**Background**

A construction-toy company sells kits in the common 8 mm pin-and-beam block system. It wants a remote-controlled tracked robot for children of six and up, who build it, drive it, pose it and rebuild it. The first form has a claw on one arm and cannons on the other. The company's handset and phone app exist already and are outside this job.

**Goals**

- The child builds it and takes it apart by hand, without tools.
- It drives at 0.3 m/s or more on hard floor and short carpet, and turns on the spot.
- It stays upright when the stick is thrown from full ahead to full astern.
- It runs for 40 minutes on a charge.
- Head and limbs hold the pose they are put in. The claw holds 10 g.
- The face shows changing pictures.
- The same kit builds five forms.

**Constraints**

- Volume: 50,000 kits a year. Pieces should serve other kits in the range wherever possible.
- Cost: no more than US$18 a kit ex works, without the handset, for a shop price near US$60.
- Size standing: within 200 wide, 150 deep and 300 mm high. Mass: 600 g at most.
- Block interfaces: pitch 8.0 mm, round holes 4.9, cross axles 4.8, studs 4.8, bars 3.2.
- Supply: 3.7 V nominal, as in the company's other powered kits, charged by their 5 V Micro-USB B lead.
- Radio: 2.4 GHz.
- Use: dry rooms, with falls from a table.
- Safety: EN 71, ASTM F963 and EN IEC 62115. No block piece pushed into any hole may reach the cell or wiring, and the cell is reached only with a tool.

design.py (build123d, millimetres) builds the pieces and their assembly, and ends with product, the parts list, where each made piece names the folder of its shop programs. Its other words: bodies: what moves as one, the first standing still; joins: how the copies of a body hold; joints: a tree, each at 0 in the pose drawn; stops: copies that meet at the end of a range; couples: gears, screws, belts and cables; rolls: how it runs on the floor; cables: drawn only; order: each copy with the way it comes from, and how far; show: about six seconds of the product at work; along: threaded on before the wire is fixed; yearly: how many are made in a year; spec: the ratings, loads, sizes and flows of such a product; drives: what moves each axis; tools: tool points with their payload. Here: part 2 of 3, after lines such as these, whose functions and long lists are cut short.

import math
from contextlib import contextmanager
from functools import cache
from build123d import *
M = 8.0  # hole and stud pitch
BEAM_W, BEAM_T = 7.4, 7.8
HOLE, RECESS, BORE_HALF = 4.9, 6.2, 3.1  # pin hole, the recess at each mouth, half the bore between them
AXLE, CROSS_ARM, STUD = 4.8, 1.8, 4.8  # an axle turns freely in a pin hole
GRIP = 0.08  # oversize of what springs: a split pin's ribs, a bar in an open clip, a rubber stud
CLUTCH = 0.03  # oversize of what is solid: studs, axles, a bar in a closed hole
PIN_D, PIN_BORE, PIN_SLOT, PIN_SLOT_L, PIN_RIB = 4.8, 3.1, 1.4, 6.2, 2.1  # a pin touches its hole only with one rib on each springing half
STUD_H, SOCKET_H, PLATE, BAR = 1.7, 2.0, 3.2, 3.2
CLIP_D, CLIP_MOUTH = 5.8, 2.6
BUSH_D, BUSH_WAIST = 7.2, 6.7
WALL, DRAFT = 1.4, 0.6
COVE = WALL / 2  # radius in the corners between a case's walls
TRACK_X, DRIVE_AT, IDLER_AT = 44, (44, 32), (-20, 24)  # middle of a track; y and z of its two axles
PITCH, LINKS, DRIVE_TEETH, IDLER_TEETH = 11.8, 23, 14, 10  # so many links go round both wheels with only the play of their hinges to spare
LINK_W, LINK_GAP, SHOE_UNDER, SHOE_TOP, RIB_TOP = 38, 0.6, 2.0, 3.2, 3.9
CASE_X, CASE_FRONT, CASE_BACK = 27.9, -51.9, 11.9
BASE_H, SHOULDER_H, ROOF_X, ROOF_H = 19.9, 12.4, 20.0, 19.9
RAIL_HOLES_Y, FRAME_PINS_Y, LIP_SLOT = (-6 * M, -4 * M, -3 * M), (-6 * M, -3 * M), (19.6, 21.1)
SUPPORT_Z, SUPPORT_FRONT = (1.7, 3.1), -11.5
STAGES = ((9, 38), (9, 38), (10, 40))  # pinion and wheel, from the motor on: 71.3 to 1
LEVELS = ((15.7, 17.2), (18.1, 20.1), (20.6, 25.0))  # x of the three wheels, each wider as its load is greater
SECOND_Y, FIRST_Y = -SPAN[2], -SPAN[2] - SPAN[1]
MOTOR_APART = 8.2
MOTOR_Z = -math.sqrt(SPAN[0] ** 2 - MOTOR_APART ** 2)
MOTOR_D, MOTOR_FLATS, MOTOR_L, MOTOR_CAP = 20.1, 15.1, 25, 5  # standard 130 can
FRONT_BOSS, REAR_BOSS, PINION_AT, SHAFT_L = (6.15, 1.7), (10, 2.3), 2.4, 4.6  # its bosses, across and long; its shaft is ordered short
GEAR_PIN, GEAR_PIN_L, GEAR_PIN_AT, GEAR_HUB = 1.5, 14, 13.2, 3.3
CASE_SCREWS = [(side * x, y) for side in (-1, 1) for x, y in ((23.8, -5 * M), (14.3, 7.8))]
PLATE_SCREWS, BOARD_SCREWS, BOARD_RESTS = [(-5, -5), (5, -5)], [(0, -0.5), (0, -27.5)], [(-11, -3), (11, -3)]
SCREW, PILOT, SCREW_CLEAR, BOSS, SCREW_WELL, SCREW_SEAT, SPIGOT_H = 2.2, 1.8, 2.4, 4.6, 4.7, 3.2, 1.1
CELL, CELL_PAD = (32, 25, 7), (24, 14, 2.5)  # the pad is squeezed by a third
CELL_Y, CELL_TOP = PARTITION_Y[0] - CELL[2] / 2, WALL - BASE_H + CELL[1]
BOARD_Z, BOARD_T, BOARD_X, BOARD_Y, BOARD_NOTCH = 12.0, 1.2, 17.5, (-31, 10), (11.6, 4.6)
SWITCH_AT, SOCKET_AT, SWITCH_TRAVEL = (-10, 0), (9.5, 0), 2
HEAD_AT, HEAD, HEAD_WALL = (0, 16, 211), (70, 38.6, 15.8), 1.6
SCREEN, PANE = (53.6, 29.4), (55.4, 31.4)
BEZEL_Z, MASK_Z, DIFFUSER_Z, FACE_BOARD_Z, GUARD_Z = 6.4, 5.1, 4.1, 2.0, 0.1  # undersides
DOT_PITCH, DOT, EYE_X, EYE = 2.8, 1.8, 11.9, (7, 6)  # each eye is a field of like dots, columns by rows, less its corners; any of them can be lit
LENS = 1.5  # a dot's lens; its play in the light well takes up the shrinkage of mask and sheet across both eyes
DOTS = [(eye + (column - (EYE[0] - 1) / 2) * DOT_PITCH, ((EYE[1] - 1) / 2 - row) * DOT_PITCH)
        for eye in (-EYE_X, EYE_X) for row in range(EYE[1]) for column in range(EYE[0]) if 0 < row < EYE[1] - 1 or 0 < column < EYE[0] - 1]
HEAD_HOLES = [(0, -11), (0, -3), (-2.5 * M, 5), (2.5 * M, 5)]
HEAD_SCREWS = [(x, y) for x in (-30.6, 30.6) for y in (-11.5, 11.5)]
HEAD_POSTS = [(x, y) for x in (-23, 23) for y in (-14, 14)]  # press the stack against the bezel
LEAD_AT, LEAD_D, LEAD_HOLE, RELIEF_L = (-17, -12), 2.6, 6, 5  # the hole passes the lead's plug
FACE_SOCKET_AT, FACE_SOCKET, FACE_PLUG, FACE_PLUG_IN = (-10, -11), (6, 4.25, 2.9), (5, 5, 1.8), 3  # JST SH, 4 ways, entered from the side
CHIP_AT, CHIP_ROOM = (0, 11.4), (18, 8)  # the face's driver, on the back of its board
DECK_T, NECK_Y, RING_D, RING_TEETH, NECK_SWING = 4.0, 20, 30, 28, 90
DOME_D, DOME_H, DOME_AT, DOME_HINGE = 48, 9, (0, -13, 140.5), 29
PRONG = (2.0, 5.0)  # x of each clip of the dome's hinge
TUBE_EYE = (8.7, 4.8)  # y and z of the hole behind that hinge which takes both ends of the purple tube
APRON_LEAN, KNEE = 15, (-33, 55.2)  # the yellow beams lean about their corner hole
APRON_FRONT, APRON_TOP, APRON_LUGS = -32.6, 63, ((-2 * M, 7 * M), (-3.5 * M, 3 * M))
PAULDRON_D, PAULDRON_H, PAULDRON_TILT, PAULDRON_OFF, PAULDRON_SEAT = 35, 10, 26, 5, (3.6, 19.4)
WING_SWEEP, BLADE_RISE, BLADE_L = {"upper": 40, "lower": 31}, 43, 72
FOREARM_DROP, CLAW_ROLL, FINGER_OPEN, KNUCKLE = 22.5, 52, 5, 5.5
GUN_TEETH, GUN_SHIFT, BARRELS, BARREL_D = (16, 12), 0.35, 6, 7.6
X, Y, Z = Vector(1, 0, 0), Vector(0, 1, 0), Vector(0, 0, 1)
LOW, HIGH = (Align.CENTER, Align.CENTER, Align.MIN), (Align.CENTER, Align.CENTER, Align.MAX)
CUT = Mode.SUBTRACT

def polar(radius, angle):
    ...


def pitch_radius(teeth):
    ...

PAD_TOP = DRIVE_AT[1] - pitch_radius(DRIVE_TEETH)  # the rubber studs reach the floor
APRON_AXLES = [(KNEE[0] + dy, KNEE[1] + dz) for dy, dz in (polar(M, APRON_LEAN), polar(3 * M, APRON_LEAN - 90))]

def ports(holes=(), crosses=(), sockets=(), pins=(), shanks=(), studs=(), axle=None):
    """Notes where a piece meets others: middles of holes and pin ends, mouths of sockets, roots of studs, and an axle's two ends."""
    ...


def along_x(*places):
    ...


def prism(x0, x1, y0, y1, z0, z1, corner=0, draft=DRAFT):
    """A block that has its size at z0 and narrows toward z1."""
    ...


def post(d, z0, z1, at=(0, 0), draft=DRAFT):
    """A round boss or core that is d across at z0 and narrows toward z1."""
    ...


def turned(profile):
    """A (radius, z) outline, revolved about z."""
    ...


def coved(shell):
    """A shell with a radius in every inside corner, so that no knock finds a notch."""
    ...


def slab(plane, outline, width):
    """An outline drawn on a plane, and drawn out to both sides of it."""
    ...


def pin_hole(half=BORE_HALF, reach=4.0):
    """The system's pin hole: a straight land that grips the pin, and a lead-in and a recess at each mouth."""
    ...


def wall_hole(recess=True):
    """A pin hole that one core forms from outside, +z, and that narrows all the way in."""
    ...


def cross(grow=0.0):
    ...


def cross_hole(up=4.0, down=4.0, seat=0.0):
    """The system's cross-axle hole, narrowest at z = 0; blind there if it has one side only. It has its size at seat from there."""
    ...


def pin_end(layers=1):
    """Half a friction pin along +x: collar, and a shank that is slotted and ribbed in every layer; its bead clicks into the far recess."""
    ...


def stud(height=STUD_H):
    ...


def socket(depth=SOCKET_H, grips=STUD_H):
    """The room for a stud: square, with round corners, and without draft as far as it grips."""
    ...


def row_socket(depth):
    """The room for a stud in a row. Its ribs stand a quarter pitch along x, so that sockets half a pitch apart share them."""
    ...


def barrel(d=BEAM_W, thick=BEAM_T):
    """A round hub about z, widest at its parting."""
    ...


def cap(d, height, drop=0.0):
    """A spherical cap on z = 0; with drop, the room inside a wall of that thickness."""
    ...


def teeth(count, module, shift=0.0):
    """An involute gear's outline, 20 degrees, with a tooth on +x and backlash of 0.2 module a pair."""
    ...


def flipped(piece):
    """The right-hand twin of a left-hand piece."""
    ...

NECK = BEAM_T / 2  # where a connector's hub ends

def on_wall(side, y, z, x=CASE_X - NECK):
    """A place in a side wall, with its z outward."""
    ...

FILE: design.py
def make_face_plug():
    with BuildPart() as plug:
        with Locations((0, FACE_SOCKET[1] / 2 - FACE_PLUG_IN + FACE_PLUG[1] / 2, FACE_SOCKET[2] / 2)):
            Box(FACE_PLUG[0] + CLUTCH, FACE_PLUG[1], FACE_PLUG[2] + CLUTCH)
        with Locations((0, FACE_SOCKET[1] / 2 + (FACE_PLUG[1] - FACE_PLUG_IN) / 2, FACE_SOCKET[2] / 2)):
            Box(FACE_PLUG[0] + CLUTCH, FACE_PLUG[1] - FACE_PLUG_IN, FACE_SOCKET[2] - 0.1)  # grip
    return plug.part


def make_lead_relief():
    """Moulded on the face's lead. Its flange lies on z = 0, the outside of the head, and its barb opens inside."""
    bore, neck = LEAD_D / 2, LEAD_HOLE / 2 - 0.05
    return turned([(bore, -RELIEF_L), (bore + 0.8, -RELIEF_L), (bore + 1.3, -1.2), (neck + 1, -1.2), (neck + 1, 0), (neck, 0), (neck, WALL),
                   (neck + 0.6, WALL), (neck - 0.3, WALL + 0.8), (bore, WALL + 0.8)])


# ======== Head and neck

@ports(holes=[(x, y, NECK - HEAD[2] / 2) for x, y in HEAD_HOLES])
def make_head_case():
    """A tub with pin holes in its back and its sides."""
    x, y, z = (size / 2 for size in HEAD)
    floor = WALL - z
    with BuildPart() as shell:
        add(prism(-x, x, -y, y, z, -z, corner=0.8))
        add(prism(HEAD_WALL - x, x - HEAD_WALL, HEAD_WALL - y, y - HEAD_WALL, z, floor), mode=CUT)
    with BuildPart() as case:
        add(coved(shell.part))
        for side in (-1, 1):
            add(prism(side * (x - 7.1), side * (x - 0.6), -3.7, 3.7, floor, 3.6))
            with Locations(on_wall(side, 0, 0, x - NECK)):
                add(wall_hole(recess=False), mode=CUT)
        for at in HEAD_HOLES:
            add(post(M + 0.6, floor, GUARD_Z - 0.1, at))
        with Locations(*[(*at, NECK - z) for at in HEAD_HOLES]):
            add(pin_hole(), mode=CUT)
        for at in HEAD_SCREWS:
            add(post(SCREW_WELL + 2.2, floor, 0, at))
            add(post(SCREW_WELL, -z, -1.6, at), mode=CUT)
            add(post(SCREW_CLEAR, 0, -2, at, draft=0), mode=CUT)
        for at in HEAD_POSTS:
            add(post(2.6, floor, GUARD_Z, at))
        add(post(LEAD_HOLE, -z, floor, LEAD_AT, draft=0), mode=CUT)
    return case.part


def make_bezel():
    x, y = (size / 2 - HEAD_WALL - 0.2 for size in HEAD[:2])
    with BuildPart() as bezel:
        add(prism(-x, x, -y, y, BEZEL_Z, HEAD[2] / 2 - 0.1, corner=COVE - 0.2))
        add(prism(-SCREEN[0] / 2, SCREEN[0] / 2, -SCREEN[1] / 2, SCREEN[1] / 2, BEZEL_Z, HEAD[2], draft=-10), mode=CUT)
        for side in (-1, 1):
            add(prism(-PANE[0] / 2, PANE[0] / 2, side * (PANE[1] / 2 + 0.1), side * (PANE[1] / 2 + 1.3), BEZEL_Z, GUARD_Z))  # locate the stack
        for at in HEAD_SCREWS:
            add(post(BOSS + 0.2, BEZEL_Z, 0, at))
            add(post(PILOT, 0, BEZEL_Z, at), mode=CUT)
    return bezel.part


def pane(z0, z1):
    with BuildPart() as sheet:
        with Locations((0, 0, z0)):
            Box(*PANE, z1 - z0, align=LOW)
    return sheet.part


def make_face_mask():
    """A light well for each lamp, so that the dots don't run together."""
    with BuildPart() as mask:
        add(pane(MASK_Z, BEZEL_Z))
        with Locations(*DOTS):
            Cylinder(DOT / 2, 2 * M, mode=CUT)
    return mask.part


def make_diffuser():
    """A sheet with one lens for each lamp, flush with the face of the mask, and a rim that keeps it off the lamps."""
    with BuildPart() as sheet:
        add(pane(FACE_BOARD_Z + BOARD_T, MASK_Z))
        Box(PANE[0] - 2, PANE[1] - 2, 2 * DIFFUSER_Z, mode=CUT)
        with Locations(*[(*at, MASK_Z) for at in DOTS]):
            Cylinder(LENS / 2, BEZEL_Z - MASK_Z, align=LOW)
    return sheet.part


EAR_NOTCH = (HEAD[0] / 2 - M - 0.2, 3.4)  # where a pin in the head's side ends
FACE_OUTLINE = [(side * x, side * y) for side in (1, -1) for x, y in
                [(PANE[0] / 2, -PANE[1] / 2), (PANE[0] / 2, -EAR_NOTCH[1]), (EAR_NOTCH[0], -EAR_NOTCH[1]), EAR_NOTCH, (PANE[0] / 2, EAR_NOTCH[1]), (PANE[0] / 2, PANE[1] / 2)]]


def make_face_board():
    with BuildPart() as board:
        with BuildSketch():
            Polygon(*FACE_OUTLINE, align=None)
        extrude(amount=BOARD_T)
    return board.part


GUARD_T = 1.2


def make_face_guard():
    """Lies behind the board, and closes the inner ends of the head's six pin holes."""
    with BuildPart() as guard:
        with BuildSketch(Plane.XY.offset(GUARD_Z)):
            Polygon(*FACE_OUTLINE, align=None)
            with Locations((CHIP_AT[0], CHIP_AT[1] + 1)):
                Rectangle(CHIP_ROOM[0], CHIP_ROOM[1] + 2, mode=CUT)
            with Locations(FACE_SOCKET_AT):
                Rectangle(FACE_SOCKET[0] + 3, 2 * M, mode=CUT)
        extrude(amount=GUARD_T)
        for side in (-1, 1):
            add(prism(side * (EAR_NOTCH[0] - GUARD_T), side * EAR_NOTCH[0], -EAR_NOTCH[1], EAR_NOTCH[1], GUARD_Z, -3))
        for at in HEAD_POSTS + HEAD_HOLES:
            add(post(2.6, GUARD_Z + GUARD_T, FACE_BOARD_Z, at))
    return guard.part


TABLE_SOCKETS = [(x, y, 0) for x in (-M / 2, M / 2) for y in (-M / 2, M / 2)]
TABLE_TOP = 9.4  # the ring's top above the deck
DRUM_D, DRUM_Z, DRUM_WALL, FOOT_D = 19.4, (2.4, TABLE_TOP - WALL - 0.05), 1.4, 18.4  # the neck's bearing
FINGER_R, FINGER_T, FINGER_W = (DRUM_D - GRIP) / 2, 1.0, 4.0  # the ring's four catches
HOOK, HOOK_Z, HOOK_H = 0.45, DRUM_Z[0] - 0.05, 1.1
STOP_HALF, STOP_RIB, STOP_R = 30, 2.0, (3.5, 7.3)  # half the angle that the stop block takes, and the ribs that meet it


@ports(sockets=TABLE_SOCKETS)
def make_turntable_base():
    """A drum on a narrower foot: the ring runs on its rim and hooks under it. A block inside ends the swing before the lead is taut."""
    with BuildPart() as base:
        add(post(FOOT_D, DRUM_Z[0], 0))
        add(post(DRUM_D, *DRUM_Z))
        chamfer(base.edges().group_by(Axis.Z)[-1], 0.4)
        add(post(DRUM_D - 2 * DRUM_WALL - 0.1, DRUM_Z[1], PLATE), mode=CUT)
        with Locations(*TABLE_SOCKETS):
            add(socket(), mode=CUT)
        flank = [Vector(r, STOP_RIB / 2).rotate(Axis.Z, 90 - STOP_HALF) for r in (STOP_R[0], DRUM_D / 2 - 0.8)]
        with BuildSketch(Plane.XY.offset(PLATE)):
            Polygon(*[(side * p.X, p.Y) for side in (1, -1) for p in flank[::side]], align=None)
        extrude(amount=2.4)
        add(post(2.6, PLATE + 2.4, PLATE, (0, STOP_R[1] - 0.6)), mode=CUT)  # cores the block
    return base.part


RING_Z, SKIRT_BORE, LUG_Z = 2.2, 23.4, 2 * M  # the ring's underside, and the lugs' holes above the deck


def ring_sectors(profile, angle):
    """Four strips of a turned outline, evenly spaced."""
    with BuildPart() as strips:
        with PolarLocations(DRUM_D / 2, 4, start_angle=angle):
            Box(M, FINGER_W, 4 * M)
        add(turned(profile), mode=Mode.INTERSECT)
    return strips.part


def hook_windows():
    """Through these the mould forms the backs of the hooks."""
    return ring_sectors([(FINGER_R - 1.1, HOOK_Z), (FINGER_R, HOOK_Z), (FINGER_R, TABLE_TOP), (FINGER_R - 1.2, TABLE_TOP)], 45)


@ports(holes=[(x, 0, LUG_Z) for x in (-M, M)])
def make_turntable_ring():
    """Four ribs centre it on the drum; four fingers press on the drum, which keeps the head where it is turned, and hook under it."""
    under, web, r = RING_Z, TABLE_TOP - WALL, FINGER_R
    with BuildPart() as ring:
        extrude(Plane.XY.offset(under) * teeth(RING_TEETH, RING_D / (RING_TEETH + 2)), TABLE_TOP - under - 1.2)
        add(turned([(0, web), (12.6, web), (12.55, TABLE_TOP), (0, TABLE_TOP)]))
        add(post(SKIRT_BORE + 0.1, under, web), mode=CUT)
        add(ring_sectors([(r + 0.2, under), (SKIRT_BORE / 2 + 0.5, under), (SKIRT_BORE / 2 + 0.5, web), (r + 0.1, web)], 0))
        add(hook_windows(), mode=CUT)
        add(ring_sectors([(r, web), (r, HOOK_Z), (r - HOOK, HOOK_Z), (r - HOOK, HOOK_Z - 0.2), (r + 0.1, HOOK_Z - HOOK_H),
                          (r + FINGER_T - 0.1, HOOK_Z - HOOK_H), (r + FINGER_T, web)], 45))
        for angle in (90 + NECK_SWING + STOP_HALF, 90 - NECK_SWING - STOP_HALF):
            add(prism(*STOP_R, -STOP_RIB / 2, STOP_RIB / 2, web, PLATE + 0.4), rotation=(0, 0, angle))  # the two stops
        for x in (-M, M):
            add(prism(x - NECK, x + NECK, -NECK, NECK, TABLE_TOP, LUG_Z + NECK))
            add(prism(x * 0.7, x * 1.2, -2.2, 2.2, web, LUG_Z - NECK), mode=CUT)  # cores the lug
        fillet(ring.edges().filter_by(Axis.Y).group_by(Axis.Z)[-1], 3.6)
        with Locations(*[Location((x, 0, LUG_Z), (90, 0, 0)) for x in (-M, M)]):
            add(pin_hole(), mode=CUT)
    return ring.part


# ======== Plates, tiles and slopes

def plate(nx, ny, height, sockets, studs=(), turn=0):
    """A wide plate has rows of sockets: one under every stud place, and one at each half pitch between. The rows run along x, or turned."""
    x, y, depth = nx * M / 2 - 0.1, ny * M / 2 - 0.1, height - 1.2
    length, rows = (ny, nx) if turn else (nx, ny)
    with BuildPart() as body:
        add(prism(-x, x, -y, y, 0, height))
        chamfer(body.faces().sort_by(Axis.Z)[-1].edges(), 0.2)
        with Locations(Rotation(0, 0, turn)):
            with GridLocations(M / 2, M, 2 * length - 1, rows) if rows > 1 else Locations(*sockets):
                add(row_socket(depth) if rows > 1 else socket(depth), mode=CUT)
            if rows > 1:
                with GridLocations(0, M, 1, rows - 1):
                    Box(length * M - 2 * WALL, 1, depth, align=LOW, mode=CUT)  # evens the walls between the rows
        if studs:
            with Locations(*studs):
                add(stud())
    return body.part


def grid(xs, ys, z=0):
    return [(x * M, y * M, z) for x in xs for y in ys]


DECK = dict(sockets=grid((-3, -1, 1, 3), (0, 1)), studs=grid((-3.5, -2.5, -0.5, 0.5, 2.5, 3.5), (0, 1), DECK_T))
COLLAR_PLATE = dict(sockets=grid((-1, 1), (0,)), studs=grid((-1, 0, 1), (-0.5, 0.5), PLATE))
ARM_PLATE = dict(sockets=grid((0,), (-0.5, 0.5)), studs=grid((-1.5, -0.5, 0.5, 1.5), (-0.5, 0.5), PLATE))
TWO, FOUR = grid((-0.5, 0.5), (0,)), grid((-1.5, -0.5, 0.5, 1.5), (0,))


@ports(**DECK)
def make_deck():
    return plate(8, 3, DECK_T, **DECK)


@ports(**COLLAR_PLATE)
def make_plate_2x3():
    return plate(3, 2, PLATE, **COLLAR_PLATE, turn=90)


@ports(**ARM_PLATE)
def make_plate_2x4():
    return plate(4, 2, PLATE, **ARM_PLATE)


@ports(sockets=TWO, studs=grid((-0.5, 0.5), (0,), PLATE))
def make_plate_1x2():
    return plate(2, 1, PLATE, TWO, grid((-0.5, 0.5), (0,), PLATE))


@ports(sockets=TWO)
def make_tile_1x2():
    return plate(2, 1, PLATE, TWO)


@ports(sockets=TWO)
def make_tall_tile_1x2():
    return plate(2, 1, 2 * PLATE, TWO)


@ports(sockets=FOUR)
def make_tall_tile_1x4():
    return plate(4, 1, 2 * PLATE, FOUR)


@ports(sockets=TWO)
def make_cheese_slope():
    with BuildPart() as slope:
        add(prism(0.1 - M, M - 0.1, -NECK, NECK, 0, 2 * PLATE))
        add(slab(Plane.YZ, [(-M, 0), (M, 0), (M, 0.4), (NECK, 2.4), (-NECK, 2 * PLATE), (-M, 2 * PLATE)], 4 * M), mode=Mode.INTERSECT)
        with Locations(*TWO):
            add(socket(2.2), mode=CUT)
    return slope.part


def curved_slope(layers, heights, depths):
    """Its top is an arc through three heights, from the thick end at -x; its sockets, evenly spaced from end to end, core it out."""
    x = layers * M / 2 - 0.1
    with BuildPart() as slope:
        with BuildSketch(Plane.XZ):
            with BuildLine():
                ThreePointArc(list(zip((-x, 0, x), heights)))
                Polyline((x, heights[2]), (x, 0), (-x, 0), (-x, heights[0]))
            make_face()
        extrude(amount=M, both=True)
        add(prism(-x, x, -NECK, NECK, 0, 2 * M), mode=Mode.INTERSECT)
        for k, depth in enumerate(depths):
            with Locations(((layers - 1) * M * (k / (len(depths) - 1) - 0.5), 0)):
                add(row_socket(depth) if len(depths) > layers else socket(depth), mode=CUT)
    return slope.part


@ports(sockets=TWO)
def make_curved_slope_2():
    return curved_slope(2, (9.2, 7.8, 2.6), (6.6, 2.8))


@ports(sockets=TWO)
def make_curved_slope_3():
    return curved_slope(3, (10.4, 8.2, 2.2), (8.2, 7.2, 6.0, 4.2, 1.8))


# ======== Panels

PANEL_HOLES = [(0, -3 * M, 0), (0, 3 * M, 0)]
HORN_HOLES = [Location((-2 * M, side * 4.5 * M, 5.2), (side * 90, 0, 0)) for side in (-1, 1)]  # mouths in the ends of the horns; z points into the hole


def horn_hole():
    """Takes a stud or a pin's collar."""
    return turned([(0, 0), (RECESS / 2, 0), (RECESS / 2, 1), (HOLE / 2, 1), (HOLE / 2 - 0.04, 4.4), (0, 4.4)])


def chest_body(inset):
    """The chest panel's outside, or with an inset the room behind it. The origin lies between its two holes."""
    with BuildPart() as body:
        with BuildSketch(Plane.XY.offset(-NECK)):
            with BuildLine():
                ThreePointArc((-19.9, 27.5), (-6.5, 0), (-19.9, -27.5))
                Polyline((-19.9, -27.5), (-19.9, -35.8), (-11, -35.8), (-2, -29.6), (1.4, -29.6), (3.9, -27), (3.9, 27), (1.4, 29.6),
                         (-2, 29.6), (-11, 35.8), (-19.9, 35.8), (-19.9, 27.5))
            make_face()
            fillet([v for v in vertices() if abs(v.X + 2) < 0.01], 2)
            if inset:
                offset(amount=-inset, kind=Kind.INTERSECTION)
        extrude(amount=2 * M, taper=DRAFT)
        with BuildSketch(Plane.XZ):
            with BuildLine():
                ThreePointArc((inset - 20, 9.2 - inset), (-6, 7.6 - inset), (5, 2.8 - inset))
                Polyline((5, 2.8 - inset), (5, -M), (inset - 20, -M), (inset - 20, 9.2 - inset))
            make_face()
            fillet(vertices().sort_by(Axis.Y)[-1], NECK - inset)  # each horn is round toward the middle
        extrude(amount=5 * M, both=True, mode=Mode.INTERSECT)
    return body.part


def chest_relief():
    """Round the dome the wall is only a short lip."""
    return post(74, -NECK - 1, 4, (-41.4, 0))


@ports(holes=PANEL_HOLES)
def make_chest_panel():
    with BuildPart() as panel:
        add(chest_body(0))
        with BuildPart(mode=CUT):
            add(chest_body(WALL))
            for x, y, _ in PANEL_HOLES:
                add(post(11.4, 2 * M, -NECK - 1, (x, y)), mode=CUT)
                add(prism(-3 * M, -1.5 * M, math.copysign(30.2, y), math.copysign(5 * M, y), 2 * M, 1.2), mode=CUT)  # round the horn's hole
        add(chest_relief(), mode=CUT)
        for x, y, _ in PANEL_HOLES:
            add(post(8.8, NECK - 0.6, 2 * M, (x, y), draft=-3), mode=CUT)
        with Locations(*PANEL_HOLES):
            add(pin_hole(), mode=CUT)
        with Locations(*HORN_HOLES):
            add(horn_hole(), mode=CUT)
    return panel.part


def make_chest_dome():
    """A clear dish with a notched rim, and a handle whose bar turns in the hinge's clips."""
    arm = PRONG[1] + 0.2
    with BuildPart() as dome:
        add(cap(DOME_D, DOME_H))
        with Locations(*[(side * (arm + 1), -DOME_HINGE + 3.6, 0) for side in (-1, 1)]):
            Box(2, 7.2, 2.2, align=LOW)
        with Locations((0, -DOME_HINGE, 0)):
            Cylinder((BAR + GRIP) / 2, 2 * arm, rotation=(0, 90, 0))
        with Locations(*[(side * (arm + 1), -DOME_HINGE, 0) for side in (-1, 1)]):
            Cylinder(2.2, 2, rotation=(0, 90, 0))
        add(cap(DOME_D, DOME_H, WALL), mode=CUT)
        with PolarLocations(DOME_D / 2, 9, start_angle=-30, angular_range=270):
            Box(1.6, 4, M, mode=CUT)
    return dome.part


HINGE_BAR_AT = (DOME_AT[1] + 2 * M, DOME_AT[2] - DOME_HINGE - 12.5 * M)  # y and z from the hinge block's underside


@ports(sockets=along_x(-M, M))
def make_dome_hinge():
    y, z = HINGE_BAR_AT
    with BuildPart() as hinge:
        add(prism(-11.6, 11.6, -NECK, y + NECK, 0, M))
        add(slab(Plane.XZ, [(-12, 0), (12, 0), (12, 3), (6.6, 7.6), (-6.6, 7.6), (-12, 3)], 4 * M), mode=Mode.INTERSECT)
        with Locations(*along_x(-M, M)):
            add(socket(), mode=CUT)
        add(prism(-4.4, 4.4, WALL - NECK, y + NECK - WALL, 0, 6.2), mode=CUT)
        for side in (-1, 1):
            add(prism(side * PRONG[0], side * PRONG[1], y - CLIP_D / 2, y + CLIP_D / 2, 7.6, z + 2.4))
        with BuildSketch(Plane.YZ), Locations((y, z)):
            Circle(BAR / 2)
            Polygon((-CLIP_MOUTH / 2, 0), (CLIP_MOUTH / 2, 0), (CLIP_MOUTH / 2, 1.5), (1.9, 2.5), (-1.9, 2.5), (-CLIP_MOUTH / 2, 1.5), align=None)
            SlotOverall(7.2, 2, rotation=90)  # lengthens the jaws
        extrude(amount=M, both=True, mode=CUT)
        add(prism(-M / 2, M / 2, y + NECK - 1, TUBE_EYE[0] + 2.8, 0, TUBE_EYE[1] + 2.7))
        with Locations((0, *TUBE_EYE)):
            Cylinder(BAR / 2, M, rotation=(0, 90, 0), mode=CUT)
    return hinge.part


EMBLEM_RIM, EMBLEM_LIP = 14.5, 0.9  # from the foot of its hub


@ports(crosses=[(0, 0, M / 2)])
def make_emblem():
    with BuildPart() as dish:
        with BuildSketch(Plane.XZ.shift_origin((0, 0, EMBLEM_RIM))):
            with BuildLine():
                Polyline((10.4, 0), (10.4, -EMBLEM_LIP), (12, -EMBLEM_LIP), (12, 0.3))
                TangentArc((0, 3.4), (12, 0.3), tangent=(1, 0))
                Line((0, 3.4), (0, 2.2))
                TangentArc((0, 2.2), (10.4, 0), tangent=(1, 0))
            make_face()
        revolve(axis=Axis.Z)
        add(post(BUSH_D + 0.3, EMBLEM_RIM + 2.6, 0.1))
        loft([cross(0.12).face(), cross(-0.2).face().moved(Location((0, 0, EMBLEM_RIM + 1)))], ruled=True, mode=CUT)
    return dish.part


@ports(crosses=[(*at, 0) for at in (*APRON_AXLES, *APRON_LUGS)])
def make_apron():
    """Drawn from the side: x is the robot's y, and y its height."""
    (top_y, top_z), (low_y, low_z) = APRON_LUGS
    foot, half = low_z + 4.1, 1.5 * M - 0.1
    with BuildPart() as apron:
        with BuildSketch() as skin:
            Polygon((APRON_FRONT, foot), (APRON_FRONT + 1.8, foot), (APRON_FRONT + 1.8, APRON_TOP - 1.8), (top_y + 0.9, APRON_TOP - 1.8),
                    (top_y + 0.9, APRON_TOP), (APRON_FRONT, APRON_TOP), align=None)
            fillet(skin.vertices().sort_by_distance((APRON_FRONT, APRON_TOP))[0], 6.5)
            fillet(skin.vertices().sort_by_distance((APRON_FRONT + 1.8, APRON_TOP - 1.8))[0], 4.7)
        extrude(amount=half, both=True, taper=DRAFT)
        with Locations(*APRON_AXLES):
            add(barrel(BEAM_W + 1, 2 * half))
        y, z = APRON_AXLES[1]
        with BuildSketch(), Locations(((APRON_FRONT + y) / 2, z - 1.4)):
            Rectangle(y - APRON_FRONT - 0.6, 4.8)  # ties the lower tube to the skin
        extrude(amount=half, both=True, taper=DRAFT)
        with BuildSketch():
            with Locations(*APRON_LUGS):
                Circle(BEAM_W / 2)
        extrude(amount=NECK, both=True, taper=DRAFT)
        for lug in ([(top_y - 2.6, top_z), (top_y, top_z), (top_y, APRON_TOP - 1), (top_y - 2.6, APRON_TOP - 1)],
                    [(APRON_FRONT + 0.4, foot + 1), (low_y - 3.4, low_z), (low_y + 3.4, low_z), (low_y + 3.4, foot + 1)]):
            with BuildSketch():
                Polygon(*lug, align=None)
            extrude(amount=NECK, both=True, taper=DRAFT)
        with Locations(*[Location(at, APRON_LEAN) for at in APRON_AXLES]):
            add(cross_hole(1.5 * M, 1.5 * M), mode=CUT)
        with Locations(*APRON_LUGS):
            add(cross_hole(), mode=CUT)
    return apron.part


HIP_ARC, HIP_T = ((2.5, 3.9), (35, 5.2), (83, -1.4)), 1.6  # the top of the hip panel, along it
HIP_EDGE, HIP_FLANGE = [(2.6, -12.2), (16, -16), (66, -32.5)], 4.0  # its outer edge, and how far that is turned down


def under_hip(drop):
    """All that lies under the hip panel's top, lowered by drop."""
    arc = [(x, z - drop) for x, z in HIP_ARC]
    with BuildPart() as body:
        with BuildSketch(Plane.XZ):
            with BuildLine():
                ThreePointArc(arc)
                Polyline(arc[2], (120, arc[2][1]), (120, -40), (arc[0][0], -40), arc[0])
            make_face()
        extrude(amount=80, both=True)
    return body.part


@ports(crosses=along_x(0))
def make_left_hip_panel():
    with BuildPart() as panel:
        with BuildSketch(Plane.XY.offset(-M)) as outline:
            Polygon((2.6, 3.6), *HIP_EDGE, (82, -38.6), (81, -35), (66, -24), (52, -4.6), (39, -4.6), (34, 3.6), align=None)
            fillet(outline.vertices().sort_by(Axis.X)[-1], 0.6)
        extrude(amount=2 * M)
        add(under_hip(0), mode=Mode.INTERSECT)
        with BuildPart(mode=CUT):
            add(under_hip(HIP_T))
            with BuildPart(mode=CUT):  # the flange, which runs out at both ends
                add(slab(Plane.XY, HIP_EDGE + [(x, y + WALL) for x, y in HIP_EDGE[::-1]], 2 * M))
                add(slab(Plane.XZ, [(2.6, M), (2.6, 2.6), (10, HIP_ARC[1][1] - HIP_FLANGE - 0.4), (44, HIP_ARC[1][1] - HIP_FLANGE - 0.6), (66, 0.9), (66, M)], 10 * M),
                    mode=Mode.INTERSECT)
        with BuildSketch(Plane.XZ):
            Circle(BEAM_W / 2)
            Polygon((0, -3.7), (3, -2.2), (9, 3.2), (2.6, 3.2), (0, 3.7), align=None)
        extrude(amount=3.6, both=True)
        with BuildPart():  # rib
            add(slab(Plane.XZ, [(3, 3.2), (3, -2.2), (14, -0.8), (34, 1.6), (34, 4.2), (26, 4.2)], 2))
            add(prism(0, 5 * M, -0.85, 0.85, 5, -3, draft=1), mode=Mode.INTERSECT)
        add(cross_hole(), rotation=(90, 0, 0), mode=CUT)
    return panel.part


@ports(crosses=along_x(0))
def make_right_hip_panel():
    return flipped(make_left_hip_panel())


@ports(holes=along_x(0))
def make_side_panel():
    outline = [(-3, 6), (9, 6), (9, -5), (3.4, -31), (0, -29), (-3, -24)]
    with BuildPart() as panel:
        with BuildSketch():
            Polygon(*outline, align=None)
            fillet(vertices(), 1)
        extrude(amount=2.9, both=True)
        with BuildSketch(Plane.XY.offset(0.7)):
            Polygon(*outline, align=None)
            offset(amount=-WALL, kind=Kind.INTERSECTION)
        mirror(extrude(amount=3, mode=CUT), Plane.XY, mode=CUT)
        add(barrel(BEAM_W + 0.4))
        add(prism(-2, 2, 0, 5, -2.9, 2.9, draft=0))
        add(pin_hole(), mode=CUT)
    return panel.part


COVER_W = 19.3  # from the middle of its hub to its outer edge


@ports(holes=along_x(0))
def make_left_shoulder_cover():
    """Drawn from the side, about the shoulder's axis: x points back, y up and z outward."""
    foot, brow, crown, tail = (-26, -2), (-27.2, 17), (-17, 29.6), (4, 38.6)

    def band(wide):
        inner = [(foot[0] + wide, foot[1]), (brow[0] + wide, brow[1] - 0.3 * wide), (crown[0] + 0.68 * wide, crown[1] - 0.74 * wide), (tail[0] + 0.2 * wide, tail[1] - wide)]
        with BuildSketch(Plane.XY.offset(0.1 - NECK)) as outline:
            with BuildLine():
                ThreePointArc(tail, crown, brow)
                Polyline(brow, foot, inner[0], inner[1])
                ThreePointArc(inner[1:])
                Line(inner[3], tail)
            make_face()
        return outline.sketch

    with BuildPart() as cover:
        extrude(band(2.1), COVER_W + NECK - 0.1, taper=DRAFT)
        extrude(band(6), WALL)
        with BuildSketch(Plane.XY.offset(0.1 - NECK)):
            Polygon((0, -2), (0, 2), (-22, 8), (-22, 1), align=None)
            Polygon((2, 0), (-2, 0), (-9, 31), (-2, 34), align=None)
        extrude(amount=WALL + 0.4)
        add(prism(-26, -22.8, 11.4, 18, 0.1 - NECK, COVER_W))  # behind the step
        add(post(BEAM_W + 0.2, 0.1 - NECK, NECK))
        with BuildSketch(Plane.XY.offset(COVER_W)):
            Polygon((-29, 10.8), (-24.2, 14.8), (-24.2, 16.8), (-29, 16.8), align=None)
        extrude(amount=-15, taper=DRAFT, mode=CUT)
        add(slab(Plane.YZ, [(-3, 13), (12, COVER_W), (12, 3 * M), (-3, 3 * M)], 10 * M), mode=CUT)
        add(pin_hole(), mode=CUT)
    return cover.part


@ports(holes=along_x(0))
def make_right_shoulder_cover():
    return flipped(make_left_shoulder_cover())


BACK_HOLES = along_x(-2 * M, 2 * M)


@ports(holes=BACK_HOLES)
def make_back_plate():
    x = 2 * M + BEAM_W / 2
    with BuildPart() as back:
        add(prism(-x, x, -BEAM_W / 2, 15, -NECK, NECK, corner=3))
        add(prism(WALL - x, x - WALL, 4.6, 15 - WALL, -NECK, NECK - WALL, corner=1.6), mode=CUT)
        add(prism(-1.5 * M + 0.4, 1.5 * M - 0.4, WALL - BEAM_W / 2, 3.2, -NECK, NECK - WALL), mode=CUT)
        with Locations(*BACK_HOLES):
            add(pin_hole(), mode=CUT)
    return back.part


PAULDRON_SOCKET, PAULDRON_PEG = (PAULDRON_OFF, 0, 2), 4.9


@ports(sockets=[PAULDRON_SOCKET])
def make_shoulder_dome():
    with BuildPart() as dome:
        add(cap(PAULDRON_D, PAULDRON_H))
        with BuildPart(mode=CUT):
            add(cap(PAULDRON_D, PAULDRON_H, WALL))
            add(post(7.2, PAULDRON_H, PAULDRON_SOCKET[2], PAULDRON_SOCKET[:2]), mode=CUT)
        with Locations(PAULDRON_SOCKET):
            add(socket(PAULDRON_PEG + 0.3, PAULDRON_PEG), mode=CUT)
    return dome.part


@ports(holes=along_x(0), studs=[(*PAULDRON_SEAT, 0)])
def make_dome_arm():
    """Its pin hole lies along x; the peg at its top leans as the dome does."""
    seat = Location(PAULDRON_SEAT, PAULDRON_TILT)
    ends = [(seat * Location((0, y))).position for y in (-3, 3)]
    with BuildPart() as arm:
        add(prism(-NECK, NECK, -3.7, 3.7, 0, 3.7, corner=1))
        mirror(about=Plane.XY)
        with BuildSketch():
            Polygon((-1.8, 3), (1.8, 3), (1.8, 15), *[(p.X, p.Y) for p in ends], (-1.8, ends[1].Y), align=None)
        extrude(amount=2.1, both=True)
        with Locations(seat * Location((0, 0, 0), (0, 90, 0))):
            add(stud(PAULDRON_PEG))
            Cylinder(3, 1.2, align=HIGH)
        add(pin_hole(), rotation=(0, 90, 0), mode=CUT)
    return arm.part


@ports(holes=along_x(0))
def make_blade():
    """A long fluted fairing with a swallow tail, stepped edges, and two slits ahead of its cross rib."""
    with BuildPart() as blade:
        with BuildSketch():
            Polygon((1, -3), (11, -6.4), (BLADE_L, -5.2), (BLADE_L - 2.4, 0), (BLADE_L, 5.2), (11, 6.4), (1, 3), align=None)
            fillet(vertices().sort_by_distance((BLADE_L, 0))[0], 4)
        extrude(amount=NECK, taper=DRAFT)
        fillet(edges().group_by(Axis.X)[-1], 0.8)
        for start, end in ((13, 33), (34.2, BLADE_L)):
            with BuildSketch(Plane.YZ.offset(start)), Locations((0, 1.2 + 4.6)):
                Circle(4.6)
            extrude(amount=end - start, mode=CUT)
        with BuildSketch(Plane.XY.offset(NECK - 1.2)):
            Polygon((11, 5.6), (BLADE_L, 5.25), (BLADE_L, M), (11, M), align=None)
            mirror(about=Plane.XZ)
        extrude(amount=M, mode=CUT)
        with Locations((28, 0)), GridLocations(0, 5.6, 1, 2):
            Box(M, 1.1, 2 * M, mode=CUT)
        add(barrel())
        add(pin_hole(), mode=CUT)
    return blade.part


# ======== Claw and cannons

CLAW_HOLES = [(*polar(M, CLAW_ROLL + 90 * k), 0) for k in range(4)]


@ports(crosses=along_x(0), holes=CLAW_HOLES)
def make_claw_hub():
    with BuildPart() as hub:
        with BuildSketch():
            Circle(11.4)
            with Locations(*CLAW_HOLES):
                Circle(4.6)
            fillet([v for v in vertices() if abs(Vector(v).length - 11.4) < 0.01 and abs(v.Y) > 0.01], 1)
        extrude(amount=NECK, taper=DRAFT)
        with PolarLocations(7.6, 4, start_angle=CLAW_ROLL + 45):
            add(post(4, 0, M, draft=-DRAFT), mode=CUT)
        mirror(about=Plane.XY)
        with Locations(*CLAW_HOLES):
            add(pin_hole(), mode=CUT)
        add(cross_hole(), mode=CUT)
    return hub.part


CLIP_W = 3.4


@ports(pins=along_x(-M / 2))
def make_finger_root():
    """A pin with a fork, across which the finger's bar lies."""
    with BuildPart() as root:
        add(pin_end(), rotation=(0, 0, 180))
        with Locations((-WALL, 0)):
            Cylinder(PIN_BORE / 2, M, rotation=(0, 90, 0), align=HIGH, mode=CUT)
        Cylinder(3.5, 1.6, rotation=(0, 90, 0), align=LOW)
        with BuildSketch(Plane.XZ.offset(CLIP_W / 2 + 0.1)):
            with Locations((KNUCKLE, 0)):
                Circle(2)
            with Locations((KNUCKLE / 2 + 0.4, 0)):
                Rectangle(KNUCKLE - 0.8, 4)
        mirror(extrude(amount=1.2), Plane.XZ)
        with Locations((KNUCKLE, 0)):
            Cylinder((BAR + GRIP) / 2, CLIP_W + 0.2, rotation=(90, 0, 0))
    return root.part


FINGER_STUD = (12, 2.6, 0)

@ports(studs=[FINGER_STUD])
def make_finger():
    with BuildPart() as finger:
        with BuildSketch():
            Circle(CLIP_D / 2)
            with Locations((3, 0.5)):
                Rectangle(5, 3.2)
            Circle(BAR / 2, mode=CUT)
            Polygon((0, -CLIP_MOUTH / 2), (0, CLIP_MOUTH / 2), (-1.7, CLIP_MOUTH / 2), (-3, 2), (-3, -2), (-1.7, -CLIP_MOUTH / 2), align=None, mode=CUT)
        extrude(amount=CLIP_W / 2, both=True)
        for reach in (-3.7, 3.7):
            add(prism(4.4, 20, FINGER_STUD[1] - 3.6, FINGER_STUD[1] - 0.1, 0, reach))
        with Locations(Location(FINGER_STUD, (-90, 0, 0))):
            add(stud())
            Cylinder(2.8, 0.5, align=HIGH)
    return finger.part


SHIELD = [(-10, -3.4), (-2, -8.4), (9, -8.4), (18, -4.4), (18, 4.4), (9, 8.4), (-2, 8.4), (-10, 3.4)]


@ports(sockets=along_x(0))
def make_finger_shield():
    with BuildPart() as shield:
        with BuildSketch(Plane.XY.offset(SOCKET_H - 0.4)):
            Polygon(*SHIELD, align=None)
        extrude(amount=0.7)
        extrude(shield.faces().sort_by(Axis.Z)[-1], amount=1.3, taper=62)
        add(post(7, SOCKET_H - 0.4, 0))
        add(socket(), mode=CUT)
    return shield.part


HUB_BACK, HUB_L = 1.3, 8.8
MUZZLES = [(*polar(M, 360 * k / BARRELS), HUB_L) for k in range(BARRELS)]


@ports(crosses=[(0, 0, M / 2)], sockets=MUZZLES)
def make_barrel_hub():
    with BuildPart() as hub:
        with BuildSketch(Plane.XY.offset(HUB_BACK)):
            Circle(10.4)
            with PolarLocations(M, BARRELS):
                Circle(3.8)
            fillet([v for v in vertices() if abs(Vector(v).length - 10.4) < 0.01], 0.6)
        extrude(amount=HUB_L - HUB_BACK, taper=DRAFT)
        with PolarLocations(11.4, BARRELS, start_angle=180 / BARRELS):
            add(post(5, HUB_L, HUB_BACK + 2.6), mode=CUT)  # flutes between the barrels, down to a band at the back
        add(post(BUSH_D, HUB_BACK, 0.1))
        add(post(BUSH_D + 0.6, HUB_L, 1.5 * M))
        for x, y, z in MUZZLES:
            add(post(STUD - 0.02, z, HUB_BACK, (x, y), draft=-DRAFT), mode=CUT)
        with Locations((0, 0, HUB_BACK)):
            add(cross_hole(1.5 * M, 2), mode=CUT)
    return hub.part


@ports(studs=along_x(0))
def make_barrel_end():
    shank, r = (STUD + CLUTCH) / 2, BARREL_D / 2
    with BuildPart() as muzzle:
        add(turned([(0, 0.4), (1.4, 0.4), (1.45, -2.4), (shank - 0.3, -2.4), (shank, -2), (shank, 0), (r, 0), (r - 0.05, 4.2), (r - 1, 4.2),
                    (r - 1.1, 2), (1.9, 2), (1.85, 3.4), (0.9, 3.4), (0.85, 1.6), (0, 1.6)]))
    return muzzle.part


def spur_gear(count, shift, lightened):
    with BuildPart() as gear:
        extrude(teeth(count, 1, shift), 1.9, both=True)
        add(barrel(BUSH_WAIST))
        if lightened:
            with PolarLocations(4.7, 4, start_angle=45):
                Cylinder(1.2, M, mode=CUT)
        add(cross_hole(), mode=CUT)
    return gear.part


@ports(crosses=along_x(0))
def make_gear_16():
    return spur_gear(GUN_TEETH[0], 0, True)


@ports(crosses=along_x(0))
def make_gear_12():
    return spur_gear(GUN_TEETH[1], GUN_SHIFT, False)


@ports(crosses=along_x(0))
def make_hand_wheel():
    with BuildPart() as wheel:
        extrude(teeth(28, 0.7), NECK, both=True)
        add(turned([(0, -NECK), (8.7, -NECK), (10.8, -1.4), (10.8, 1.4), (8.7, NECK), (0, NECK)]), mode=Mode.INTERSECT)  # bevelled on both faces
        for side in (-1, 1):
            add(post(15.2, side * NECK, side * 0.8), mode=CUT)
        add(barrel(BUSH_D))
        add(cross_hole(), mode=CUT)
    return wheel.part


# ======== The kit

COLOURS = {"White": "#f1f1f1 plastic", "Blue": "#2257c9 plastic", "Red": "#d9232b plastic", "Yellow": "#f4d824 plastic", "Black": "#242424 plastic",
           "Grey": "#b5b7ba plastic", "Dark": "#56585c plastic", "Clear": "clear", "Smoke": "#2f5558 plastic", "Ruby": "#9c161d plastic",
           "Azure": "#4a80c8 plastic", "Cyan": "#1fa5ff plastic", "Mint": "#b4ecec plastic"}
TRANSLUCENT = ("Clear", "Smoke", "Ruby", "Azure", "Cyan")
ACETAL = ("pin", "axle", "gear", "pinion", "link", "wheel", "ring", "root", "hinge", "finger")  # last words of the shapes that slide, spring or mesh
BOUGHT = {
    "Motor": {"bought": "small brushed DC motor 130, 3.7 V, 12000 rpm, 0.85 A at stall, short knurled shaft", "material": "steel", "finish": "zinc steel", "grams": 16.6},
    "Motor shaft": {"bought": "small brushed DC motor 130, 3.7 V, 12000 rpm, 0.85 A at stall, short knurled shaft", "material": "steel", "finish": "steel", "grams": 0.2},
    "Gear pin": {"bought": "ISO2338 1.5x14"},
    "Case screw": {"bought": "TAPPING 2.2x9.5"},
    "Short screw": {"bought": "TAPPING 2.2x6.5"},
    "Cell": {"bought": "lithium pouch cell 702530, 3.7 V, 0.5 Ah, 5 C, with protection board, thermistor and plug", "material": "cell in aluminium foil", "finish": "aluminium", "grams": 10.5},
    "Cell pad": {"bought": "self-adhesive foam pad 24 x 14 x 2.5", "material": "foam", "finish": "black", "grams": 0.04},
    "Switch body": {"bought": "slide switch SPDT, 8.5 x 3.7, 2 mm travel, lever 5", "material": "zinc steel", "finish": "zinc steel", "grams": 0.24},
    "Switch lever": {"bought": "slide switch SPDT, 8.5 x 3.7, 2 mm travel, lever 5", "material": "pom", "finish": "black plastic", "grams": 0.04},
    "Lead socket": {"bought": "socket strip, 2 mm pitch, 4 ways, 1 A, in a keyed shell to drawing", "material": "PA6", "finish": "white plastic", "grams": 0.4},
    "Lead plug": {"bought": "keyed plug to drawing, 2 mm pitch, 4 pins of 0.5 sunk in a skirt, 1 A", "material": "PA6", "finish": "white plastic", "grams": 0.3},
    "Face socket": {"bought": "JST SH socket SM04B-SRSS-TB, side entry, 4 ways, 1 A", "material": "PA6", "finish": "white plastic", "grams": 0.08},
    "Face plug": {"bought": "JST SH plug SHR-04V-S, 4 ways, 1 A", "material": "PA6", "finish": "white plastic", "grams": 0.04},
    "Lead relief": {"bought": "snap-in strain relief for a 6 hole, moulded on the 2.6 lead", "material": "TPE", "finish": "black rubber", "grams": 0.15},
}
BOARDS = ("Main board", "Face board")


def shape_of(name):
    """A piece's name is its colour and its shape: "Blue beam 9" is make_beam_9() in blue."""
    words = name.split()
    return "_".join(words[words[0] in COLOURS:]).lower()


def maker(name):
    return globals()["make_" + shape_of(name)]


def material_of(name):
    shape = shape_of(name)
    if name in BOARDS:
        return "FR4"
    if shape == "rubber_stud":
        return "TPE"
    if name.split()[0] in TRANSLUCENT:
        return "PC"
    return "acetal (POM)" if shape != "apron_link" and shape.rstrip("_0123456789").split("_")[-1] in ACETAL else "ABS"


# ======== The booklet: every copy, its place, its body and the way it goes in

PLACES, BODIES, JOINS, JOINTS, COUPLES = {}, {"chassis": []}, [], [], []
STEPS = [[]]  # the order, and above it the groups that are being built aside
SIDES = ((1, "left"), (-1, "right"))
RANGES = {  # degrees from the pose as drawn; each ends where two pieces meet
    "chest dome": [-6.5, 105], "left shoulder cover": [-51.5, 31], "left shoulder": [-37.5, 81.5], "left elbow": [-71.5, 1.5],
    "right shoulder cover": [-51.5, 31], "right shoulder": [-120, 81.5], "right elbow": [-102, 54], "finger 1": [-37.5, 66],
    "finger 2": [-37.5, 66], "finger 3": [-37.5, 66], "finger 4": [-37.5, 66], "left lower blade": [-128.5, 18.5],
    "left lower wing": [-28, 114], "left upper blade": [-56, 48.5], "left upper wing": [0, 47], "right lower blade": [-128.5, 18.5],
    "right lower wing": [-28, 114], "right upper blade": [-56, 48.5], "right upper wing": [0, 47], "neck": [-90, 90],
    "head tilt": [-96, 11.5],
}
AFTER = {  # what is moved out of the way first
    "left shoulder cover": {"left upper wing": 45}, "right shoulder cover": {"right upper wing": 45},
    "left shoulder": {"left upper wing": 45, "left lower wing": 60, "left shoulder cover": 30},
    "right shoulder": {"right upper wing": 45, "right lower wing": 60, "right shoulder cover": 30, "right elbow": 50},
    "left elbow": {"left shoulder": 50}, "right elbow": {"right shoulder": 50}, "finger 3": {"right shoulder": 20},
}


def mm(*place):
    """A place in millimetres, as the booklet counts it: in hole pitches."""
    return tuple(value / M for value in place)


def heading(angle):
    """A direction in the side view, from +y toward +z."""
    return Vector(0, *polar(1, angle))


class Stage:
    """Puts pieces on one body. Places are in hole pitches in the stage's frame, drawn for the left side and mirrored for the right."""

    def __init__(self, body="chassis", side=1, frame=Location()):
        self.body, self.side, self.frame = body, side, frame
        BODIES.setdefault(body, [])

    def point(self, at):
        p = (self.frame * Location(Vector(at) * M)).position
        return Vector(self.side * p.X, p.Y, p.Z)

    def way(self, direction):
        return (self.point(direction) - self.point((0, 0, 0))).normalized()

    def put(self, name, at, along, up, way, travel=12, **step):
        """The piece's x lies along "along" and its z along "up"; it comes from "way", or with the piece before if that is None."""
        copy = f"{name}-{sum(other.rpartition('-')[0] == name for other in PLACES) + 1}"
        PLACES[copy] = Location(Plane(self.point(at), x_dir=self.way(along), z_dir=self.way(up)))
        BODIES[self.body].append(copy)
        if way is None:
            STEPS[-1][-1]["put"].append(copy)
        else:
            STEPS[-1].append({"put": [copy], "from": rounded(self.way(way)), "travel": travel, **step})
        return copy

    def rod(self, name, at, along, way=None, travel=18):
        """A pin, axle or bush, pushed in along itself."""
        return self.put(name, at, along, X if abs(along.Z) > 0.9 else Z, along if way is None else way, travel)

    def hinge(self, name, on, at, axis, holds_by=None):
        """The joint on which this stage's body turns. A right-hand joint turns the mirror way of its left twin."""
        joint = {"name": name, "type": "hinge", "on": on, "moves": self.body, "at": rounded(self.point(at)), "axis": rounded(self.way(axis) * self.side)}
        if holds_by:
            joint.update(range=RANGES[name], holds_by=holds_by)
        if name in AFTER:
            joint.update(after=AFTER[name])
        JOINTS.append(joint)


def rounded(vector):
    return [round(value, 4) + 0.0 for value in vector]


@contextmanager
def aside(name, way, travel=30):
    STEPS.append([])
    yield
    steps = STEPS.pop()
    steps[0] = {"put": steps[0]["put"]}
    STEPS[-1] += [{"group": name, "steps": steps}, {"put": ["@" + name], "from": rounded(way), "travel": travel}]


def meshed(tooth, count, toward, other):
    """Where a tooth of the other gear stands, if this one has a tooth at that angle and the other lies toward that angle."""
    return toward + 180 + 180 / other - (tooth - toward) * count / other


def couple(follows, drive, ratio, *between):
    COUPLES.append({"follows": follows, "drive": drive, "ratio": round(ratio, 4), "between": list(between)})


def build_gear_train(side, hand, frame, carrier):
    fixed, spin, output = (Stage(body, side, frame) for body in ("chassis", f"{hand} rotor", f"{hand} drive"))
    motor_y = FIRST_Y - side * MOTOR_APART
    second = meshed(-90, STAGES[2][1], 180, STAGES[2][0])
    first = meshed(second, STAGES[1][1], 180, STAGES[1][0])
    rotor = meshed(first, STAGES[0][1], math.degrees(math.atan2(MOTOR_Z, motor_y - FIRST_Y)), STAGES[0][0])
    for y in (FIRST_Y, SECOND_Y):
        JOINS.append([fixed.put("Gear pin", mm(GEAR_PIN_AT, y, 0), Z, X, X), carrier, "press"])
    face = mm(MOTOR_L / 2, motor_y, MOTOR_Z)
    motor = fixed.put("Motor", face, Z, X, -Z, travel=20)
    shaft = spin.put("Motor shaft", face, Z, X, None)
    train = [(spin.body, spin.put("White motor pinion", mm(MOTOR_L / 2 + PINION_AT, motor_y, MOTOR_Z), heading(rotor), X, X))]
    JOINS.append([shaft, train[0][1], "press"])
    spin.hinge(spin.body, "chassis", face, X * side)
    for word, y, tooth in (("first", FIRST_Y, first), ("second", SECOND_Y, second)):
        gear = Stage(f"{hand} {word} gear", side, frame)
        train.append((gear.body, gear.put(f"White {word} gear", mm(0, y, 0), heading(tooth), X, X, travel=14)))
        gear.hinge(gear.body, "chassis", mm(LEVELS[2][0], y, 0), X * side)
    train.append((output.body, output.put("Grey output gear", (0, 0, 0), -Z, X, X, travel=20)))
    output.hinge(output.body, "chassis", (3, 0, 0), X * side)
    # 12000 rpm free, and 1.9 mN m at 0.85 A; the controller's limit of 0.5 A leaves 1.0 mN m, through 71.3 to 1 at 0.73.
    # Both drives together give 0.106 N m, and the weight rights the robot with 0.128. At 800 degrees a second it runs 0.37 m/s
    DRIVES.append({"joint": output.body, "by": [motor, shaft], "rated": 0.037, "peak": 0.053, "speed": 800})
    for (follows, pinion), (drive, wheel), (few, many) in zip(train, train[1:], STAGES):
        couple(follows, drive, -many / few, pinion, wheel)


def build_module():
    frame = Location((0, *DRIVE_AT))
    case = Stage(frame=frame)
    base = case.put("Dark module base", (0, 0, 0), X, Z, Z)
    wall = Stage(frame=frame * Location((0, CASE_FRONT + WALL, 0), (DRAFT, 0, 0)))
    JOINS.append([wall.put("Cell pad", mm(0, 0, -BASE_H / 2 + 1), X, Y, Z, travel=20), base, "glue"])
    case.put("Cell", mm(0, CELL_Y - CELL[2] / 2, CELL_TOP - CELL[1] / 2), X, Y, Z, travel=22)
    # The gearbox is built on the support plate, which holds every axis; the slots pinch the motors, and the gears slide on from the sides
    with aside("gearbox", Z, travel=36):
        carrier = case.put("Dark support plate", (0, 0, 0), X, Z, Z)
        for side, hand in SIDES:
            build_gear_train(side, hand, frame, carrier)
    for at in PLATE_SCREWS:
        case.put("Case screw", mm(*at, SUPPORT_Z[1]), X, Z, Z, travel=20)
    with aside("main board", Z):
        board = case.put("Main board", mm(0, 0, BOARD_Z), X, Z, Z)
        switch = case.put("Switch body", mm(*SWITCH_AT, BOARD_Z + BOARD_T), X, Z, Z)
        Stage("switch", frame=frame).put("Switch lever", mm(*SWITCH_AT, BOARD_Z + BOARD_T), X, Z, None)
        jack = case.put("Lead socket", mm(*SOCKET_AT, BOARD_Z + BOARD_T), X, Z, Z)
    JOINS.extend([[switch, board, "solder"], [jack, board, "solder"]])
    JOINS.append(["Lead plug-1", jack, "press"])  # a plug that holds by its contacts and a small detent, and pulls out by hand
    JOINTS.append({"name": "switch", "type": "slide", "on": "chassis", "moves": "switch", "axis": [1, 0, 0], "range": [0, SWITCH_TRAVEL],
                   "at": rounded(case.point(mm(*SWITCH_AT, BOARD_Z + BOARD_T + 3)))})
    for at in BOARD_SCREWS:
        case.put("Short screw", mm(*at, BOARD_Z + BOARD_T), X, Z, Z, travel=20)
    case.put("Dark module cover", (0, 0, 0), X, Z, Z, travel=30)
    for at in CASE_SCREWS:
        case.put("Case screw", mm(*at, -SCREW_SEAT), X, -Z, -Z, travel=30)


def track_hinges():
    """y and z of every hinge, from under the drive sprocket forward along the floor, round the idler, and straight back over the top."""
    (drive_y, drive_z), (idler_y, idler_z) = DRIVE_AT, IDLER_AT
    floor = [Vector(0, drive_y - k * PITCH, PAD_TOP) for k in range(5)]
    front = [Vector(0, idler_y, idler_z) + heading(IDLER_PHASE - 360 * k / IDLER_TEETH) * pitch_radius(IDLER_TEETH) for k in range(6)]
    rear = [Vector(0, drive_y, drive_z) + heading(90 - 360 * k / DRIVE_TEETH) * pitch_radius(DRIVE_TEETH) for k in range(-1, 7)]
    count = LINKS - len(floor + front + rear) + 1
    return floor + front + [front[-1] + (rear[0] - front[-1]) * (k / count) for k in range(1, count)] + rear


IDLER_PHASE = math.degrees(math.atan2(PAD_TOP - IDLER_AT[1], DRIVE_AT[0] - 5 * PITCH - IDLER_AT[0]))


def build_running_gear():
    for side, _ in SIDES:
        frame = Stage(side=side)
        for y in FRAME_PINS_Y:
            frame.rod("Black pin", (3.5, (DRIVE_AT[0] + y) / M, 3), X)
        frame.put("Blue beam 9", (4, -2.5, 3), Y, X, X)
    middle = Stage()
    with aside("apron", -Y):
        middle.put("White apron", (0, 0, 0), Y, X, X)
        middle.rod("Dark axle 3", (-1.5, *mm(*APRON_LUGS[1])), X, travel=26)
        middle.put("Black axle 5", (-2.5, *mm(*APRON_AXLES[1])), X, heading(APRON_LEAN), X, travel=42)
        middle.put("Grey axle 7", (-3.5, *mm(*APRON_AXLES[0])), X, heading(APRON_LEAN), X, travel=58)
        for side, hand in SIDES:
            flank = Stage(side=side)
            flank.put("Blue apron link", (1, *mm(*APRON_LUGS[1])), Y, X, X)
            flank.put("Yellow bent beam", (2, *mm(*KNEE)), heading(APRON_LEAN), X * side, X, travel=20)
    for side, hand in SIDES:
        Stage(side=side).put("Black idler block", (3, -2.5, 3), Y, X, -Z)
    middle.rod("Dark axle 3", (-1.5, *mm(*APRON_LUGS[0])), X, travel=26)
    middle.rod("Grey axle 9", (-4.5, -1.5, 3), X, travel=74)
    for side, hand in SIDES:
        idler = Stage(f"{hand} idler", side, Location((0, *IDLER_AT), (IDLER_PHASE, 0, 0)))
        idler.put("Black bush", (2, 0, 0), X, Z, Y)
        idler.rod("Black axle 6", (1.5, 0, 0), X, travel=26)
        idler.put("Yellow half bush", (4.75, 0, 0), Y, X, X, travel=26)
        front = idler.put("Smoke idler sprocket", (TRACK_X / M, 0, 0), Y, X, X, travel=22)
        idler.put("Yellow half bush", (6.25, 0, 0), Y, X, X)
        idler.put("White pulley", (6.75, 0, 0), Y, X, X)
        idler.hinge(idler.body, "chassis", (4, 0, 0), X * side)
        drive = Stage(f"{hand} drive", side, Location((0, *DRIVE_AT)))
        drive.rod("Black axle 5", (2.75, 0, 0), X)
        drive.rod("Grey bush", (4, 0, 0), X, travel=34)
        drive.put("Yellow half bush", (4.75, 0, 0), Y, X, X, travel=26)
        rear = drive.put("Smoke drive sprocket", (TRACK_X / M, 0, 0), -Z, X, X, travel=22)
        drive.rod("Grey pin", (TRACK_X / M + 0.5, -2, 0), X)
        drive.put("Grey wheel hub", (7, 0, 0), Y, X, X, travel=14)
        track, hinges, links = Stage(frame=Location((side * TRACK_X, 0, 0))), track_hinges(), []
        for k, (start, end) in enumerate(zip(hinges, hinges[1:] + hinges[:1])):
            out, centre = X.cross(end - start).normalized(), (start + end) / 2
            links.append(track.put("Black track link", centre / M, X, out, out, travel=5))
            track.put("Dark rubber stud", (centre + out * SHOE_TOP + X * M * (-1) ** k) / M, X, out, out, travel=4)
        JOINS.extend([a, b, "snap"] for a, b in zip(links, links[1:] + links[:1]))
        for link in links:
            COUPLES.append({"follows": idler.body, "drive": drive.body, "ratio": DRIVE_TEETH / IDLER_TEETH, "between": [front, rear], "belt": link})
        TRACKS.append([drive.body, rear])
        Stage(side=side).put(f"White {hand} hip panel", (3, *mm(*APRON_AXLES[0])), heading(APRON_LEAN), heading(APRON_LEAN + 90), X)


def build_torso():
    """From the floor of the torso up, and from its back to its front."""
    middle, flanks = Stage(), [Stage(side=side) for side, _ in SIDES]
    for flank in flanks:
        for y in (1, 3):
            flank.rod("Black pin", (1, y, 6.5), Z)
    for flank in flanks:
        flank.put("Red cross beam 7", (1, -2, 7), Y, Z, Z, travel=12)
    for flank in flanks:
        for y in (0, 2, 4):
            flank.rod("Black pin", (1.5, y, 7), X)
        flank.put("Black cross beam 14", (2, 4, 7), Z, Y, X)
        flank.put("Black beam 5", (2, 2, 7), Z, X, X)
        for z in (9, 11):
            for y in (2, 4):
                flank.rod("Black pin", (2.5, y, z), X)
        flank.put("Blue beam 3", (3, 2, 11), Y, X, X)
        flank.put("Yellow beam 3", (3, 2, 9), Y, X, X)
        flank.rod("Blue long pin", (2, 3, 16), -Y)
        flank.rod("Blue long pin", (2, 4, 20), -Y, Y)
        flank.rod("Black pin", (2, 4.5, 18), Y)
    middle.put("Black beam 5", (-2, 3, 16), X, Y, -Y, travel=20)
    middle.put("Blue beam 9", (-4, 2, 16), X, Y, -Y)
    for y in (3, 2):
        middle.put("Blue cross beam 9", (-4, y, 20), X, Y, -Y, travel=20)
    for flank in flanks:
        flank.rod("Blue long pin", (4, 2, 16), -Y, Y)
        flank.put("Black shoulder beam", (4, 3, 16), Z, Y, Y)
        flank.rod("Blue long pin", (4, 2, 19), -Y)
    middle.put("Blue beam 9", (-4, 2, 19), X, Y, -Y, travel=20)
    for z in (17, 18):
        middle.put("Black beam 9", (-4, 2, z), X, Y, -Y)
        for flank in flanks:
            flank.rod("Black pin", (4, 1.5, z), -Y)
    for z in (12, 14):
        for flank in flanks:
            flank.rod("Black pin", (2, 3.5, z), -Y)
        middle.put("Black beam 9", (-4, 3, z), X, Y, -Y)
    for side, flank in zip((1, -1), flanks):
        flank.put("Blue curved beam", (4, 1, 14), X, -Y * side, -Y)
        flank.put("Black waist post", (2, 0, 7), Z, Y, X)
    # waist
    for x in (-1, 0, 1):
        middle.put("Black tile carrier", (x, 0, 8), Z, Y, -Y)
    for z in (8, 11):
        middle.rod("Black axle 5", (-2.5, 0, z), X, travel=42)
    for x in (-1, 0, 1):
        for z in (9, 10):
            middle.rod("Blue half pin", (x, -0.5, z), -Y)
        middle.put("White curved slope 3", (x, -0.5, 9.5), Z, -Y, -Y)
    for side, flank in zip((1, -1), flanks):
        flank.put("Black ring pin", (2, -1, 9), Y, Z, -Y)
        flank.rod("Blue half pin", (2, -1, 9.5), Z, travel=10)
        flank.rod("Black pin", (2.5, 0, 10), X)
        flank.put("Blue ring axle", (3, 0, 10), Z, X, X)
        flank.rod("Grey bush", (3, 0, 11), Z, travel=9)
        flank.rod("Grey long pin", (2, 0, 12), Y, -Y)
        flank.put("Blue beam 1" if side > 0 else "Blue bar holder", (2, -1, 12), X, Y, -Y)
        flank.put("Black long ring pin", (1, -2, 12), Y, Z, -Y)
        flank.rod("Blue half pin", (1, -2, 12.5), Z)
    clips = middle.put("Black dome hinge", (0, -2, 12.5), X, Z, Z)
    # chest
    for z in (16, 19):
        middle.rod("Black pin", (0, 1.5, z), -Y)
    middle.rod("Blue long pin", (0, 2, 20), Y, -Y)
    middle.put("Black beam 5", (0, 1, 15), Z, Y, -Y)
    middle.put("Red beam 3", (-1, 1, 20), X, Y, -Y)
    middle.rod("Grey axle pin", (0, 0.5, 17), -Y)
    middle.put("Mint emblem", (0, 0.5, 17), X, -Y, -Y)
    for flank in flanks:
        flank.rod("Blue half pin", (1, 0.5, 20), -Y)
    middle.put("Red plate 2x3", (0, 0.5, 20), X, -Y, -Y)
    for x in (-1, 0, 1):
        middle.put("Red curved slope 2", (x, 0.5 - PLATE / M, 20), Z, -Y, -Y)
    for side, flank in zip((1, -1), flanks):
        flank.rod("Black long pin", (4, 1, 20), Y, -Y)
        flank.put("Red side panel", (4, 2, 14), X, -Y * side, X)
        flank.rod("Blue long pin", (4, 1, 14), Y, -Y)
        flank.put("White chest panel", (4, 0, 17), X, -Y, -Y)
    dome = Stage("chest dome")
    lid = dome.put("Clear chest dome", mm(*DOME_AT), X, -Y, Z, travel=5)
    dome.hinge("chest dome", "chassis", mm(0, DOME_AT[1], DOME_AT[2] - DOME_HINGE), X, [lid, clips])
    JOINS.append([lid, clips, "snap"])
    # top
    for flank in flanks:
        for x in (1, 3):
            for y in (2, 3):
                flank.rod("Blue half pin", (x, y, 20.5), Z)
    middle.put("Red deck", (0, 2, 20.5), X, Z, Z)
    for side, flank in zip((1, -1), flanks):
        flank.put("Red plate 1x2", (2.5, 2.5, 21), Y, Z, Z)
        flank.put("Yellow tile 1x2", (2.5, 2.5, 21 + PLATE / M), Y, Z, Z)
        flank.put("Yellow cheese slope", (3.5, 2.5, 21), -Y * side, Z, Z)
        flank.rod("Black pin", (4, 3.5, 20), Y)
        flank.put("Blue beam 3", (4, 4, 20), TUBE_POST, Y, Y)
        flank.rod("Blue half pin", Vector(4, 3.5, 20) + TUBE_POST * 2, -Y, travel=10)
    middle.put("Black cross beam 7", (-3, 5, 18), X, Y, Y)
    middle.put("Dark back plate", (0, 5, 20), -X, Y, Y)


TUBE_POST = Vector(-math.sin(math.radians(10)), 0, math.cos(math.radians(10)))  # the beams that hold the tubes lean inward
